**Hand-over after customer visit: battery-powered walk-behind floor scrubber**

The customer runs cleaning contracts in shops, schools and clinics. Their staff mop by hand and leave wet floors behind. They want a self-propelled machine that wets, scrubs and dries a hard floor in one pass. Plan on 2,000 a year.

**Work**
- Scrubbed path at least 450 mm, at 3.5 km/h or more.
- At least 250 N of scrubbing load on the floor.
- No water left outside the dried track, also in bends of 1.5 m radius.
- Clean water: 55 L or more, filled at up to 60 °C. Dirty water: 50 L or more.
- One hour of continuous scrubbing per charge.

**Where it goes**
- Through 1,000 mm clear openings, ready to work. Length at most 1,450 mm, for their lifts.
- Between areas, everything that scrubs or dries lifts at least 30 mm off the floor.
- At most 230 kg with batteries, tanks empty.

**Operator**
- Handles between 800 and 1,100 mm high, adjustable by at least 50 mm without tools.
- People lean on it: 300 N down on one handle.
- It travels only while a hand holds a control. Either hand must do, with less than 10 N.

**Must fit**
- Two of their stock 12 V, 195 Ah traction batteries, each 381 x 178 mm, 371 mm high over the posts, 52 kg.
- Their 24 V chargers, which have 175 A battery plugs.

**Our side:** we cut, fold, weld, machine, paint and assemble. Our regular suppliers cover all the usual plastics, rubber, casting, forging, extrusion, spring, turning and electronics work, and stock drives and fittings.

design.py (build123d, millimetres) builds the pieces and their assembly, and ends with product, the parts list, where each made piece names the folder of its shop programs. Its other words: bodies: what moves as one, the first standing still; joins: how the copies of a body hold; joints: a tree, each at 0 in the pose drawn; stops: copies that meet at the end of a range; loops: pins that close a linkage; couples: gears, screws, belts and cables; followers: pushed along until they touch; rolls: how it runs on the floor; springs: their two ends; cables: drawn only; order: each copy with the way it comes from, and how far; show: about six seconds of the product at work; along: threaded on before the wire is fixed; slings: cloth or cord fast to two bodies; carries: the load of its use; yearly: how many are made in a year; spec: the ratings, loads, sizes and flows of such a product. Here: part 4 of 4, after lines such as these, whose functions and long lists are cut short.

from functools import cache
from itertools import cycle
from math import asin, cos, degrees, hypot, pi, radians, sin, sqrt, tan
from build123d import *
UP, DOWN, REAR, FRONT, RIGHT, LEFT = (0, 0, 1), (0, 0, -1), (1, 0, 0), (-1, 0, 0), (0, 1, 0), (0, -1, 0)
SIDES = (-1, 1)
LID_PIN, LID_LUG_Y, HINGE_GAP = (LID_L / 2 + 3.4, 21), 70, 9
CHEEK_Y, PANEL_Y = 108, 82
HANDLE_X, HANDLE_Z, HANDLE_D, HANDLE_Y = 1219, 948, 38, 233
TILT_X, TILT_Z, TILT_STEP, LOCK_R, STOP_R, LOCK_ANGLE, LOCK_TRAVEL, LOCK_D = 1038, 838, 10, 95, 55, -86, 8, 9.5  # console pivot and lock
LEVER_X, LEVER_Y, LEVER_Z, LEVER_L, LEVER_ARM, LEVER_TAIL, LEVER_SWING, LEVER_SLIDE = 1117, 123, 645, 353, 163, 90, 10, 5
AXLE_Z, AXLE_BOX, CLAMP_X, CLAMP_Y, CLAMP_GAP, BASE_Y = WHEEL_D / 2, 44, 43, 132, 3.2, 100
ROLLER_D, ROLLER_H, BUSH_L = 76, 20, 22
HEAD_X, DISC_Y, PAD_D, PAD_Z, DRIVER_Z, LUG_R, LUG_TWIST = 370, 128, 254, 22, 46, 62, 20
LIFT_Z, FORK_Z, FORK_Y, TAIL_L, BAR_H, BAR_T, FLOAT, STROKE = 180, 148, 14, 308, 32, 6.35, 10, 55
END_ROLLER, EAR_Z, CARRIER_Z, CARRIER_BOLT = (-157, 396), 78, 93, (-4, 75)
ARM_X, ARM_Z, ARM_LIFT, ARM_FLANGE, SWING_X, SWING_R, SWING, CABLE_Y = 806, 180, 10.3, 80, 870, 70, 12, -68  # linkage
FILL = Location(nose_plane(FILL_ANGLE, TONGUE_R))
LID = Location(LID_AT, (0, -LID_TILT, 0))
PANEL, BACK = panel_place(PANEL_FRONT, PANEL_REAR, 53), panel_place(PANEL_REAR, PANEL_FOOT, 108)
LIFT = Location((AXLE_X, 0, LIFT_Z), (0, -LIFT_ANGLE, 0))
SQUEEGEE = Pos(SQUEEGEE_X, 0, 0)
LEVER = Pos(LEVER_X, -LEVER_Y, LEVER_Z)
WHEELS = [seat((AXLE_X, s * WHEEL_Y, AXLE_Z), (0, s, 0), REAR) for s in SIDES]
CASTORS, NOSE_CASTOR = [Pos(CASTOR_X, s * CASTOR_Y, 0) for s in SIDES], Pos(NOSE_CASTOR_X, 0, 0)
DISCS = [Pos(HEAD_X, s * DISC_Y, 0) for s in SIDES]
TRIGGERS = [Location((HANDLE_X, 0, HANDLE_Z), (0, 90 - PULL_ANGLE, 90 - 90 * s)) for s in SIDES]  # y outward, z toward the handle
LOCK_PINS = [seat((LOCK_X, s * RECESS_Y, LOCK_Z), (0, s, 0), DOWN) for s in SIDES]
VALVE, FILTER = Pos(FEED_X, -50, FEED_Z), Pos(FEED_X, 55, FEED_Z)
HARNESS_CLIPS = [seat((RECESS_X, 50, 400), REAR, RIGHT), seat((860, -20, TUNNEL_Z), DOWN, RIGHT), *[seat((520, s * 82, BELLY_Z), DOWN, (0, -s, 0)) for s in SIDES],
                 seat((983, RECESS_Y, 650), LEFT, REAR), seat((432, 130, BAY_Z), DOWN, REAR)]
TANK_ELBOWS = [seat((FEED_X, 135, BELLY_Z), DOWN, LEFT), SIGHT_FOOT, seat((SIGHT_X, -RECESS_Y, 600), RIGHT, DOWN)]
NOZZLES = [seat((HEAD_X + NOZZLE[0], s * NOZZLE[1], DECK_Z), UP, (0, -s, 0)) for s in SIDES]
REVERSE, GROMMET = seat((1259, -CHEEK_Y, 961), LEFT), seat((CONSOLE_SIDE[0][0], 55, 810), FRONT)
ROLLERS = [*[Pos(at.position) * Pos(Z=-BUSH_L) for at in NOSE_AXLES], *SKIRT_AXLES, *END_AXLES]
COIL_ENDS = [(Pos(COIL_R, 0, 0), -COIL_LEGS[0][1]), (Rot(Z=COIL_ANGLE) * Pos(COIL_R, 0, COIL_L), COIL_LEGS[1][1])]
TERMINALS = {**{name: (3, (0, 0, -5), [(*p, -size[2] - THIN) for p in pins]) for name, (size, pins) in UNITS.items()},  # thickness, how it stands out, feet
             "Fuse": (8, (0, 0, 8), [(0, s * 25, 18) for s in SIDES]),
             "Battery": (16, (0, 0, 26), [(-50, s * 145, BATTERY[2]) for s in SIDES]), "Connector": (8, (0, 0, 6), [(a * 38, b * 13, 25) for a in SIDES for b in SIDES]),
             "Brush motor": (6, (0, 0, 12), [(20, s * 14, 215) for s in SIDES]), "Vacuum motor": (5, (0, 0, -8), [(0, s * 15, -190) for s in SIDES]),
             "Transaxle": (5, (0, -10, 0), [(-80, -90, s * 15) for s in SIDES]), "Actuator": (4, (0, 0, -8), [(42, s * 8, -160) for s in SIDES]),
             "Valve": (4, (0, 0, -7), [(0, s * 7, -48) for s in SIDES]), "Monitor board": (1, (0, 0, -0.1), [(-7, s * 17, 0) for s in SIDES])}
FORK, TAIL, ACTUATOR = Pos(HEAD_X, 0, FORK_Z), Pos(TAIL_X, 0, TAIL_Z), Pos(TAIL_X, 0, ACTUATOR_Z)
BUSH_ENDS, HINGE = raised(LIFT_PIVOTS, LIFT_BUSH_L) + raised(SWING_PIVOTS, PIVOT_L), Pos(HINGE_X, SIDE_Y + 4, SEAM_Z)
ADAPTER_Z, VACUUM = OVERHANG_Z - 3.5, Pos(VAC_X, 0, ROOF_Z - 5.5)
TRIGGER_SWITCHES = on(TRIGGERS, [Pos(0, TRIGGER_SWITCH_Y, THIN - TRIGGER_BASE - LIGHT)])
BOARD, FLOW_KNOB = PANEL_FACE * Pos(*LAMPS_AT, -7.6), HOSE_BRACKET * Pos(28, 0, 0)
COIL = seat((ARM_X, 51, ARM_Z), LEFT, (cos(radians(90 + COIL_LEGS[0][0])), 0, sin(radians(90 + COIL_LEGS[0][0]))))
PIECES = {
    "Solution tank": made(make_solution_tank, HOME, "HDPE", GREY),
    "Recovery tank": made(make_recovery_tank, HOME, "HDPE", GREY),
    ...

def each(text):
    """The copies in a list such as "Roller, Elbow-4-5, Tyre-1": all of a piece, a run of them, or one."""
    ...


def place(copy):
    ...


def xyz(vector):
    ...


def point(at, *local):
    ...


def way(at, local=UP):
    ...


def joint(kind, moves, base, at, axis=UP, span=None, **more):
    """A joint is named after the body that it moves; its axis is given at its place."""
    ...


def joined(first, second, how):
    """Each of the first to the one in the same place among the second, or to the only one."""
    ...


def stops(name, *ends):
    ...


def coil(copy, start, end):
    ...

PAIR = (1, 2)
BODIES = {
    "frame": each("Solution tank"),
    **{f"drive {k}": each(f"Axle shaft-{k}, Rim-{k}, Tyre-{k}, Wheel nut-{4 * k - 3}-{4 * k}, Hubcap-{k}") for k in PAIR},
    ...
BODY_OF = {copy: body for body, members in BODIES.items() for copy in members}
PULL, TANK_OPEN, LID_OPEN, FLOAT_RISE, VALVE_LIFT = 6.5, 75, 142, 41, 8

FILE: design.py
JOINTS = [
    *[joint("hinge", f"drive {k}", "frame", place("Transaxle-1") * Pos(Y=s * CLAMP_Y), LEFT) for k, s in zip(PAIR, SIDES)],
    *[joint("hinge", f"castor {k}", "frame", at * Pos(Z=112)) for k, at in zip(PAIR, CASTORS)],
    *[joint("hinge", f"castor wheel {k}", f"castor {k}", place(f"Castor wheel-{k}")) for k in PAIR],
    joint("hinge", "nose castor", "frame", NOSE_CASTOR * Pos(Z=112)), joint("hinge", "nose wheel", "nose castor", place("Nose wheel-1")),
    joint("hinge", "actuator", "frame", ACTUATOR, RIGHT, [-1, 1]),
    joint("slide", "ram", "actuator", TAIL, DOWN, [0, STROKE], after={"yoke": 0}, holds_by=each("Actuator rod, Actuator")),  # the ram unloads the head's spring first, then lifts
    joint("hinge", "lift", "frame", LIFT, RIGHT, [0, 10.3]),
    joint("slide", "head", "frame", place("Guide block-1"), UP, [0, STROKE]),
    joint("slide", "yoke", "head", FORK, UP, [-FLOAT, FLOAT], after={"ram": STROKE / 2}),
    *[joint("hinge", f"disc {k}", "head", place(f"Brush motor-{k}")) for k in PAIR],
    joint("slide", "valve", "frame", VALVE, DOWN, [0, VALVE_LIFT], holds_by=each("Valve plunger, Valve")),  # its coil opens it and its own spring shuts it
    joint("slide", "cover", "frame", FILL, UP, [0, 60], loose=True),
    joint("hinge", "tank", "frame", HINGE, FRONT, [0, TANK_OPEN]),
    joint("hinge", "lid", "tank", LID * Pos(LID_PIN[0], 0, LID_PIN[1]), RIGHT, [0, LID_OPEN], holds_by="hand"),
    joint("slide", "float", "tank", place("Float-1"), UP, [0, FLOAT_RISE], holds_by="load"),
    joint("turn-slide", "lever", "frame", LEVER, RIGHT, {"slide": [0, LEVER_SLIDE], "turn": [0, LEVER_SWING]}, after={"lever.slide": LEVER_SLIDE}, holds_by=each("Lever, Lever catch")),
    joint("hinge", "arm", "frame", place("Squeegee arm-1"), LEFT, [0, ARM_LIFT]),
    joint("hinge", "squeegee", "arm", place("Squeegee carrier-1"), UP, [-SWING, SWING]),
    *[joint("hinge", f"roller {k}", "frame" if k < 5 else "squeegee", at * Pos(Z=BUSH_L / 2)) for k, at in enumerate(ROLLERS, 1)],
    *[joint("hinge", f"squeegee wheel {k}", "squeegee", place(f"Squeegee wheel-{k}")) for k in range(1, 4)],
    joint("hinge", "console", "frame", Pos(TILT_X, 0, TILT_Z), RIGHT, [-TILT_STEP, TILT_STEP], after={f"lock {k}": LOCK_TRAVEL for k in PAIR}, holds_by=each("Lock pin-1, Lock plate-1")),
    *[joint("slide", f"lock {k}", "console", at, DOWN, [0, LOCK_TRAVEL]) for k, at in zip(PAIR, LOCK_PINS)],
    *[joint("hinge", f"trigger {k}", "console", place(f"Trigger-{k}"), REAR, [0, PULL]) for k in PAIR],
    *[joint("slide", f"switch {k}", "console", at, DOWN, [0, 4.2]) for k, at in zip(PAIR, TRIGGER_SWITCHES)]]

STOPS = [*stops("yoke", (-FLOAT, "Fork pin, Spring post"), (FLOAT, "Fork pin, Spring post")), *stops("float", (0, "Float, Float cage"), (FLOAT_RISE, "Float, Float cage")),
         *stops("tank", (0, "Recovery tank, Solution tank")), *stops("lid", (0, "Lid gasket, Recovery tank"), (LID_OPEN, "Lid, Recovery tank")),
         *stops("squeegee", *[(s * SWING, "Squeegee carrier, Pivot bushing-2") for s in SIDES]), *stops("console", *[(s * TILT_STEP, "Stop rod, Lock plate-2") for s in SIDES]),
         *[stop for k in PAIR for stop in stops(f"lock {k}", (0, f"Lock pin-{k}, Solution tank"), (LOCK_TRAVEL, f"Thumb screw-{k}, Lock tube"))],
         *[stop for k in PAIR for stop in stops(f"trigger {k}", (0, f"Trigger-{k}, Trigger bracket-{k}"), (PULL, f"Trigger-{k}, Console"))]]

JOINS = [*joined("Insert M10, Insert M8, Insert M6-9-31, Insert M4-4-5, Elbow seal-1-3, Bung", "Solution tank", "press"), *joined("Insert M6-1-8, Insert M4-1-3, Pipe seal", "Recovery tank", "press"),
         *joined("Insert M4-6-13, Grommet", "Console", "press"), *joined("Elbow seal-4-5", "Deck", "press"), *joined("Elbow", "Elbow seal", "press"),
         *joined("Pipe seal, Lever grip, Drain plug", "Standpipe, Drain elbow, Lever, Drain hose", "press"), *joined("Standoff", "Switch panel", "press"),
         *joined("Cheek nut-1-2", "Trigger bracket-1", "press"), *joined("Cheek nut-3-4", "Trigger bracket-2", "press"),
         *joined("Float cage, Speed knob, Tube clip", "Standpipe, Speed pot, Lock tube, Lock tube", "clamp"), *joined("Trigger pin", "Trigger", "press"), *joined("Lid pin", "Lid", "press"),
         *joined("Rocker, Lift switch, Gauge", "Switch panel", "snap"), *joined("Trigger switch, Reverse button", "Trigger bracket, Console", "snap"),
         *joined("Spring post, Guide post", "Deck", "weld"), *joined("Yoke link", "Yoke plate", "weld"), *joined("Lift spacer", "Lift bar-1", "weld"), *joined("Lift spacer", "Lift bar-2", "weld"),
         *joined("Wheel lug", "Front strap, Front strap, Rear strap", "weld"), *joined("Tyre", "Rim", "overmould"), *joined("Hubcap", "Rim", "snap"),
         *joined("Driver stud-1-3", "Drive plate-1", "snap"), *joined("Driver stud-4-6", "Drive plate-2", "snap"),
         *joined("Bumper, Axle pad, Lid gasket, Adapter gasket, Motor seat", "Clamp strip, Axle bracket, Lid, Adapter, Vacuum motor", "glue"), *joined("Battery tray, Battery", "Solution tank, Battery tray, Battery tray", "rests"),
         *joined("Hose clamp", "Short hose, Sight tube, Deck hose, Link hose, Short hose, Feed hose, Link hose, Deck hose", "clamp"),
         *joined("Short hose, Sight tube, Sight tube, Deck hose, Link hose, Short hose, Feed hose, Link hose, Deck hose, Feed hose, Drain hose",
                 "Elbow, Filter, Filter, Valve, Valve, Tee, Tee, Tee, Drain elbow", "press"),
         *joined("Suction hose, Suction hose, Drain hose", "Adapter, Squeegee housing, Hose bracket", "press"), *joined("Feed ferrule, Drain ferrule", "Tee, Drain elbow", "crimp")]

LEG_TIPS = [point(COIL * at, 0, length, 0) for at, length in COIL_ENDS]


# ---------------------------------------------------------------- Harness and control cables
def cable(d, finish, *corners, bend=4.5):
    """Straight runs between corners (body, point), which are rounded to so many diameters."""
    points = [Vector(p) for _, p in corners]
    ways = [(b - a).normalized() for a, b in zip(points, points[1:])]
    stations = [(corners[0][0], points[0], ways[0])]
    for (body, _), p, a, b in zip(corners[1:], points[1:], ways, ways[1:]):
        turn = radians(a.get_angle(b))
        reach = bend * d * tan(turn / 2)
        stations += [(body, p - a * reach, a), (body, p + (b - a).normalized() * reach * tan(turn / 4), (a + b).normalized()), (body, p + b * reach, b)]
    stations.append((corners[-1][0], points[-1], ways[-1]))
    return {"d": d, "finish": finish, "through": [[body, xyz(p), xyz(along)] for body, p, along in stations]}


def terminal(text, off=0):
    """The tip of a terminal such as "Rocker-2.1", or the point so far in front of it."""
    copy, number = text.split(".")
    _, out, feet = TERMINALS[copy.split("-")[0]]
    return BODY_OF.get(copy, "frame"), Vector(point(place(copy), Vector(feet[int(number) - 1]) + out + Vector(out).normalized() * off))


def wired(d, finish, *chain):
    """Leads from terminal to terminal, by the corners that stand between two, or else in a shallow bow. They end in angled lugs that are turned toward the run."""
    leads, start, route = [], chain[0], []
    for link in chain[1:]:
        if isinstance(link, str):
            rise = min(20, (terminal(link)[1] - terminal(start)[1]).length / 5)
            (body, a), (_, b) = terminal(start, rise), terminal(link, rise)
            leads.append(cable(d, finish, terminal(start), *(route or [(body, (a + b) / 2)]), terminal(link)))
            start, route = link, []
        else:
            route += link
    return leads


def on_frame(*points):
    return [("frame", p) for p in points]


def in_console(*points):
    return [("console", p) for p in points]


CLIPS = [point(at, 20, 0, 10.5) for at in HARNESS_CLIPS]
OUT = in_console(*[point(GROMMET, 0, 0, z) for z in (-70, 18)]) + on_frame((1005, 118, 778), (1003, 116, 700), CLIPS[4], (1003, 120, 560))  # out of the console, and down beside its cheek
UNDER = on_frame((982, 72, 455), (956, 70, 422), CLIPS[0], (958, 46, 270), (945, 42, 233), (900, 30, 236), CLIPS[1], (805, 4, 228), (768, 4, 210), (690, 24, 204), (620, 30, 206), CLIPS[3])  # under the chassis
UNDER_LEFT = UNDER[:7] + [(body, (x, -y, z)) for body, (x, y, z) in UNDER[7:]]
TO_MOTORS = [*[run + on_frame((458, s * 62, 206), (455, s * 75, 385)) + [("head", (400, s * DISC_Y, 365))] for run, s in zip((UNDER_LEFT, UNDER), SIDES)],
             UNDER + on_frame((458, 62, 206), (458, 172, 300), *[Vector(CLIPS[5]) + (0, y, 0) for y in (42, -90)], (430, 40, 255), (420, -30, 255), (400, 0, 430))]  # a loop pays out as the tank opens
TO_DRIVE, TO_VALVE, TO_ACTUATOR = UNDER_LEFT[:-1] + on_frame((595, -90, 207), (602, -130, 150)), UNDER_LEFT + on_frame((245, -62, 208), (215, -55, 128)), on_frame((1025, 50, 335))
IN_CHEEK, PAST_TRIGGERS, TO_GAUGE = in_console((1228, -94, 925), (1212, -78, 902)), in_console((1196, 8, 888)), in_console((1150, 30, 880), (1160, 30, 925))
OVER_CONTACTORS, OVER_SILL = in_console((1165, 20, 878)), on_frame((600, -60, 650), (880, 79, 636), (978, 79, 615))
MOTORS = [(("Gauge-1.2", TO_GAUGE[::-1]), "Brush motor-1.1", "Brush motor-1.2"), (("Contactor-2.2",), "Brush motor-2.2", "Brush motor-2.1"),  # the second runs the other way
          (("Contactor-3.2",), "Vacuum motor-1.1", "Vacuum motor-1.2")]
PLUS, MINUS, SIGNAL = "red rubber", "black rubber", "white rubber"
CABLES = [
    *wired(10, MINUS, "Battery-1.2", on_frame((696, 120, 652)), "Battery-2.1"), *wired(10, PLUS, "Battery-2.2", on_frame((878, -105, 651)), "Fuse-1.1"),
    *wired(10, PLUS, "Fuse-1.2", on_frame((940, 60, 642), (980, 105, 612)), "Connector-1.2"), *wired(10, MINUS, "Battery-1.1", OVER_SILL, "Connector-1.1"),
    *wired(8, PLUS, "Connector-1.4", OUT[::-1], "Breaker-1.1", "Breaker-2.1", "Breaker-3.1", "Control breaker-1.1", "Controller-1.1"),
    *[lead for k in (1, 2, 3) for lead in wired(5, PLUS, f"Breaker-{k}.2", f"Contactor-{k}.1")], *wired(5, PLUS, "Contactor-1.2", TO_GAUGE, "Gauge-1.1"),
    *[lead for (feed, plus, minus), route in zip(MOTORS, TO_MOTORS) for lead in (*wired(5, PLUS, *feed, OUT, route, plus), *wired(5, MINUS, "Connector-1.3", route, minus))],
    *wired(5, MINUS, "Connector-1.3", OUT[::-1], "Controller-1.2"), *wired(2.5, MINUS, "Connector-1.3", TO_VALVE, "Valve-1.2"),
    *wired(2.5, MINUS, "Controller-1.2", "Contactor-1.4", "Contactor-2.4", "Contactor-3.4", "Lift switch-1.4", "Monitor board-1.2"),
    *wired(2.5, PLUS, "Control breaker-1.2", "Key switch-1.1"), *wired(2.5, PLUS, "Key switch-1.2", "Rocker-1.1"),  # the rockers: power, brush, solution, vacuum
    *wired(2.5, PLUS, "Controller-1.3", "Rocker-1.2", "Rocker-4.1", "Lift switch-1.3", "Monitor board-1.1"), *wired(2.5, PLUS, "Rocker-1.2", IN_CHEEK[::-1], "Reverse button-1.1"),
    *wired(2.5, PLUS, "Controller-1.3", "Trigger switch-1.1", "Trigger switch-2.1"), *wired(2.5, SIGNAL, "Trigger switch-1.2", "Trigger switch-2.2", "Controller-1.4", "Rocker-2.1"),
    *wired(2.5, SIGNAL, "Rocker-3.1", "Rocker-2.2", "Contactor-1.3", "Contactor-2.3"), *wired(2.5, SIGNAL, "Rocker-4.2", PAST_TRIGGERS, OVER_CONTACTORS, "Contactor-3.3"),
    *wired(2.5, SIGNAL, "Rocker-3.2", PAST_TRIGGERS, OUT, TO_VALVE, "Valve-1.1"), *wired(2.5, SIGNAL, "Reverse button-1.2", IN_CHEEK, OVER_CONTACTORS, "Controller-1.5"),
    *[lead for k in PAIR for lead in (*wired(2.5, SIGNAL, f"Speed pot-1.{k}", OVER_CONTACTORS, f"Controller-1.{5 + k}"), *wired(4, SIGNAL, f"Controller-1.{7 + k}", OUT, TO_DRIVE, f"Transaxle-1.{k}"),
      *wired(2.5, SIGNAL, f"Lift switch-1.{k}", PAST_TRIGGERS, OUT, TO_ACTUATOR, f"Actuator-1.{k}"))],
    # The squeegee's cable hangs in the lever's hole by a swaged hook, and carries the arm on a screw nipple. It is slack at work, so that the arm follows the floor; here it is taut
    cable(3, "stainless steel", ("lever", (LEVER_X - LEVER_ARM + 4, CABLE_Y, LEVER_Z)), ("arm", (LEVER_X - LEVER_ARM, CABLE_Y, CARRIER_Z + 5))),
    cable(5, MINUS, *on_frame(point(FLOW_KNOB, 0, 0, -26), (1152, 155, 725), (1165, 122, 670), (1120, 115, 590)), *UNDER_LEFT, *on_frame((265, -52, 208), point(VALVE, 50, 0, 0), point(VALVE, 30, 0, 0)), bend=6)]


# ---------------------------------------------------------------- Order of assembly
def put(text, *moves, **more):
    """One step a kind, from so far off its place, or by several moves."""
    lengths = [Vector(move).length for move in moves]
    route = {"path": [xyz(move) for move in moves]} if len(moves) > 1 else {"from": xyz(Vector(moves[0]).normalized()), "travel": lengths[0]} if moves else {}
    return [{"put": [item] if item[0] == "@" else each(item), **route, **more} for item in text.split(", ")]


def fit(text, travel=60):
    """Each copy along its own axis."""
    steps = []
    for item in text.split(", "):
        ways = {}
        for copy in each(item):
            ways.setdefault(tuple(way(place(copy), (0, 0, travel / abs(travel)))), []).append(copy)
        steps += [{"put": members, "from": list(out), "travel": abs(travel)} for out, members in ways.items()]
    return steps


def whole(text, *moves):
    """The parts of a bought unit, in one step."""
    return [{**put(text, *moves)[0], "put": each(text)}]


def group(name, steps, *moves, **more):
    return [{"group": name, "steps": steps}, *put(f"@{name}", *moves, **more)]


def up(far):
    return 0, 0, far


ORDER = [
    *put("Solution tank"), *fit("Insert M10, Insert M8, Insert M6-9-31, Insert M4-4-5, Elbow seal-1-3, Elbow-1-3, Bung, Harness clip, Clip screw", 40),
    *whole("Castor plate, Castor fork, Castor wheel", up(-150)), *fit("Castor screw", 150),
    *group("arm", [*put("Squeegee arm"), *fit("Pivot bolt-3-4, Pivot bushing-1-2", 40), *put("Squeegee carrier", up(-40)), *fit("Pivot washer-3-4, Pivot nut-3-4", 30)], up(-150)),
    *fit("Pivot bushing-3-4", 20), *group("coil", [*put("Pivot sleeve-1"), *put("Squeegee spring", (0, -40, 0))], (0, -10, 0), (200, 0, 0)),
    *fit("Coil washer, Spring screw, Pivot washer-5, Arm screw", 50),
    *group("guide", [*put("Guide bracket"), *fit("Guide block, Guide screw")], (10, 0, 0), up(-200)), *put("Guide bolt", (170, 0, 0), up(-300)),
    *group("base", [*put("Lift bar-1"), *put("Lift spacer, Lift bar-2", (0, -120, 0)), *put("Base plate", up(120)), *fit("Lift bushing, Pivot bolt-1-2, Pivot washer-1-2, Pivot nut-1-2", 40)],
           up(-45), (-260, 0, 0), up(-150)),
    *fit("Base screw", 30), *put("Outrigger-1", (0, -120, 0)), *put("Outrigger-2", (0, 120, 0)),
    *whole("Transaxle, Axle shaft", up(-150)),
    *[step for k in PAIR for step in group(f"strap {k}", [*put(f"Axle bracket-{k}"), *fit(f"Axle pad-{k}")], up(-100))], *fit("Axle bolt, Axle nut", 30),
    *[step for k in PAIR for step in group(f"wheel {k}", [*put(f"Rim-{k}"), *put(f"Tyre-{k}", in_place="poured")], way(WHEELS[k - 1], up(80)))], *fit("Wheel nut, Hubcap"),
    *put("Actuator bracket", (150, 0, 0)), *fit("Actuator screw"), *whole("Actuator, Actuator rod", (200, 0, 0)), *fit("Actuator pin", 45), *put("Actuator clip", (30, 0, 0)),
    *group("head", [*put("Deck"), *fit("Spring post, Guide post, Elbow seal-4-5"), *whole("Brush motor, Brush shaft", up(100)), *fit("Motor screw"),
                    *put("Key", (30, 0, 0)), *fit("Drive plate", -60), *fit("Shaft washer, Shaft screw"),
                    *group("spray", [*put("Tee"), *put("Deck hose-1, Hose clamp-9, Hose clamp-3, Elbow-4", (0, -110, 0)), *put("Deck hose-2, Hose clamp-10, Hose clamp-4, Elbow-5", (0, 110, 0)),
                                     *fit("Feed ferrule")], up(260))], up(-330)),
    *put("Spring washer, Head spring", up(420)), *group("yoke", [*put("Yoke plate"), *put("Yoke link", up(-150))], up(420)),
    *put("Fork pin", (0, 51, 0), (-200, 0, 0)), *put("Fork clip", up(40)),
    *group("feed", [*put("Filter"), *put("Short hose, Hose clamp-6, Hose clamp-1", (0, 70, 0)), *put("Link hose, Hose clamp-5, Hose clamp-8", (0, -70, 0)), *whole("Valve, Valve plunger", (0, -60, 0))],
           (0, -22, 0), up(-120)),
    *fit("Valve screw", 30), *put("Feed hose, Sight tube", in_place="threaded"), *put("Hose clamp-2, Hose clamp-7", in_place="opened"),
    *group("nose", [*put("Castor bracket"), *whole("Nose castor, Nose fork, Nose wheel", up(-60)), *fit("Nose bolt, Nose nut", 30)], up(-220)), *fit("Nose screw", 30),
    *[step for k in PAIR for step in group(f"driver {k}", [*put(f"Pad driver-{k}"), *fit(f"Driver stud-{3 * k - 2}-{3 * k}, Stud screw-{3 * k - 2}-{3 * k}"), *fit(f"Pad-{k}, Pad retainer-{k}", -40),
                                                           *fit(f"Retainer screw-{k}")], up(-60), turn={"at": point(DISCS[k - 1]), "axis": UP, "angle": (2 * k - 3) * LUG_TWIST})],
    *fit("Roller bushing-1-2, Roller-1-2", -60), *fit("Roller washer-1-2, Roller screw-1-2", 50), *put("Skirt bracket", up(-100)), *fit("Bracket screw", 30),
    *group("skirt", [*put("Skirt shell"), *put("Right curtain, Clamp strip-1", (-60, 60, 0)), *put("Left curtain, Clamp strip-2", (-60, -60, 0)), *fit("Strip screw, Tail screw, Strip nut", 30),
                     *put("Bumper-1", (-60, 60, 0)), *put("Bumper-2", (-60, -60, 0)), *fit("Roller bushing-3-4, Roller-3-4, Roller washer-3-4, Roller bolt, Backing washer, Roller nut")], (-600, 0, 0)),
    *fit("Skirt bolt, Skirt nut", 30), *put("Skirt spacer-1", (0, -60, 0)), *put("Skirt spacer-2", (0, 60, 0)), *fit("Hanger washer, Hanger screw", 30),
    *group("squeegee", [*put("Squeegee housing"), *put("Front blade", (-60, 0, 0)), *group("front strap", put("Front strap, Wheel lug-1-2", (-60, 0, 0)), (-60, 0, 0)),
                        *put("Rear blade", (60, 0, 0)), *group("rear strap", put("Rear strap, Wheel lug-3", (60, 0, 0)), (60, 0, 0)), *fit("Wing screw", 20),
                        *fit("Squeegee wheel, Wheel screw, Lug nut", 35), *fit("Roller bushing-5-6, Roller-5-6, Roller washer-5-6, Roller screw-3-4")], (250, 0, 0)),
    *fit("Star knob", 30), *put("Lever catch", (0, 40, 0)), *fit("Catch screw, Lever spacer", 30),
    *group("lever", [*put("Lever"), *put("Lever grip", (0, -90, 0))], up(25), (0, 15, 0), (200, 0, 0)), *fit("Lever spring, Lever screw"),

    *group("console", [
        *put("Console"), *fit("Insert M4-6-13, Grommet, Reverse button", 40), *fit("Lock tube, Console axle, Stop rod", 280), *fit("Lock spring", 220), *fit("Tube clip, Lock pin", 110), *fit("Thumb screw", 40),
        *[step for k in PAIR for step in (*group(f"bracket {k}", [*put(f"Trigger bracket-{k}"), *fit(f"Cheek nut-{2 * k - 1}-{2 * k}", 10), *whole(f"Trigger switch-{k}, Switch plunger-{k}", way(TRIGGERS[0], up(-30))),
                                                                  *fit(f"Spring peg-{k}, Trigger spring-{k}", 30)], (0, 6 - 4 * k, 0), way(BACK, (62, 0, 0)), (0, 165 - 110 * k, 0), way(BACK, up(160))),
                                          *fit(f"Cheek sleeve-{2 * k - 1}-{2 * k}, Cheek screw-{2 * k - 1}-{2 * k}", 30), *put(f"Trigger-{k}", way(TRIGGERS[0], up(4.6)), (0, 120 * (2 * k - 3), 0)),
                                          *put(f"Trigger pin-{k}", way(TRIGGERS[0], (-25, 0, 0))))],
        *fit("Panel gasket, Rear gasket"),
        *group("switches", [*put("Switch panel"), *fit("Standoff", -20), *fit("Monitor board", -30), *fit("Board screw, Rocker, Lift switch, Gauge", 40)], way(PANEL, up(80))),
        *group("controls", [*put("Rear panel"), *fit("Breaker, Control breaker, Key switch, Speed pot, Contactor, Controller", -60), *fit("Key nut, Panel nut-1-5, Speed knob, Unit screw", 40)], way(BACK, up(100))),
        *fit("Panel screw", 30), *fit("Console spacer"), *put("Lock plate-1", (0, -40, 0)), *put("Lock plate-2", (0, 40, 0)), *fit("Pivot washer-6-7, Console screw")],
           up(190), (-60, 0, 0), up(200)),
    *fit("Lock screw, Fuse, Fuse screw", 30), *put("Adapter bracket", (-120, 0, 0), up(200)), *fit("Adapter screw", 30), *fit("Adapter spring, Adapter, Adapter gasket", 130), *put("Suction hose", in_place="threaded"),
    *fit("Connector, Connector screw, Hose bracket"), *fit("Hose bracket screw, Flow knob, Panel nut-6", 35), *put("Battery tray, Battery-1, Battery-2", up(450)),
    *group("tank", [*put("Recovery tank"), *fit("Insert M6-1-8, Insert M4-1-3, Pipe seal-2, Drain elbow, Drain ferrule", 40),
                    *put("Standpipe", up(9), (100, 0, 22), (20, 0, 17), (80, 0, 30), up(200)), *fit("Pipe seal-1, Lid hinge"), *whole("Float cage, Float", way(LID, (14, 0, 0)), way(LID, up(200))), *fit("Lid screw"),
                    *fit("Motor seat, Vacuum spacer"), *put("Vacuum motor", up(-200)), *fit("Vacuum screw", 110), *put("Stay", up(-100)), *fit("Stay screw-2")], up(300)),
    *whole("Tank hinge, Tank hinge leaf", (0, 40, 0)), *fit("Hinge screw", 30), *put("Drain hose", in_place="threaded"),
    *put("Stay screw-1", up(22), (300, 0, 0)), *fit("Drain plug"),
    *group("lid", [*put("Lid"), *fit("Lid gasket", -30)], way(LID, up(60))), *put("Lid pin-1", (0, -17, 0), up(60)), *put("Lid pin-2", (0, 17, 0), up(60)),
    *fit("Fill screen, Fill screw, Fill cover")]

product = {
    "name": "Walk-behind floor scrubber", "yearly": 2000,
    "pieces": {name: {**spec, "folder": name.lower().replace(" ", "_")} if "folder" in spec else spec for name, (_, _, spec) in PIECES.items()},
    "bodies": BODIES, "joins": JOINS, "joints": JOINTS, "stops": STOPS, "cables": CABLES, "order": ORDER,
    "loops": [{"between": ["ram", "lift"], "at": point(TAIL), "axis": RIGHT},
              {"between": ["lift", "yoke"], "type": "slot", "at": point(FORK), "axis": RIGHT, "along": way(LIFT, REAR)}],
    "couples": [{"follows": "arm", "drive": "lever.turn", "ratio": ARM_LIFT / LEVER_SWING, "cable": True}],
    "followers": [{"joint": f"switch {k}", "between": each(f"Switch plunger-{k}, Trigger-{k}"), "toward": -1} for k in PAIR],
    "springs": [coil("Head spring-1", "head", "yoke"), coil("Lock spring-1", "lock 1", "lock 2"), coil("Lever spring-1", "lever", "frame"),
                *[coil(f"Trigger spring-{k}", "console", f"trigger {k}") for k in PAIR],
                {"copy": "Squeegee spring-1", "from": ["frame", LEG_TIPS[0]], "to": ["arm", LEG_TIPS[1]]}],
    "slings": [["Stay-1", "frame", "tank"], ["Drain hose-1", "frame", "tank"], ["Feed hose-1", "frame", "head"], ["Suction hose-1", "frame", "squeegee"]],
    "rolls": {"along": FRONT, "driven_by": "drive 1", "wheels": [*[[f"drive {k}", f"Tyre-{k}"] for k in PAIR], ["nose wheel", "Nose wheel-1"], *[[f"castor wheel {k}", f"Castor wheel-{k}"] for k in PAIR]]},
    "show": [{"move": {"ram": STROKE, "yoke": FLOAT, "lever.slide": LEVER_SLIDE}, "seconds": 0.6}, {"move": {"lever.turn": LEVER_SWING}, "seconds": 0.6},
             {"move": {"ram": 0, "yoke": 0, "lever.turn": 0}, "seconds": 0.8}, {"move": {"lever.slide": 0, "trigger 1": PULL, "trigger 2": PULL, "valve": VALVE_LIFT}, "seconds": 0.4},
             {"move": {"drive 1": 360, "disc 1": -1440, "disc 2": 1440}, "seconds": 3, "steady": True}, {"move": {"trigger 1": 0, "trigger 2": 0, "valve": 0, "lid": 70}, "seconds": 1}],
    "carries": [{"on": ["Solution tank-1"], "newtons": 630}, {"on": ["Recovery tank-1"], "newtons": 410}],
    "spec": {"volts": 24, "watts": 1900, "size": [1300, 880, 1020], "grams": 200000,
             "loads": [{"on": "Console-1", "newtons": 300, "way": DOWN, "at": [HANDLE_X, (CHEEK_Y + HANDLE_Y) / 2, HANDLE_Z + HANDLE_D / 2]}],
             "flows": [{"of": "water", "bar": 0.06, "in": point(TANK_ELBOWS[0], 0, 0, -4), "out": point(NOZZLES[0], 0, 0, -4), "open": {"valve": VALVE_LIFT}, "shut": {"valve": 0}, "bore": 5},
                       {"of": "air", "bar": -0.15, "in": point(SQUEEGEE, 0, 0, CARRIER_Z), "out": point(VACUUM, -45, 78, -40), "open": {"float": 0}, "shut": {"float": FLOAT_RISE}, "bore": 25}]}}
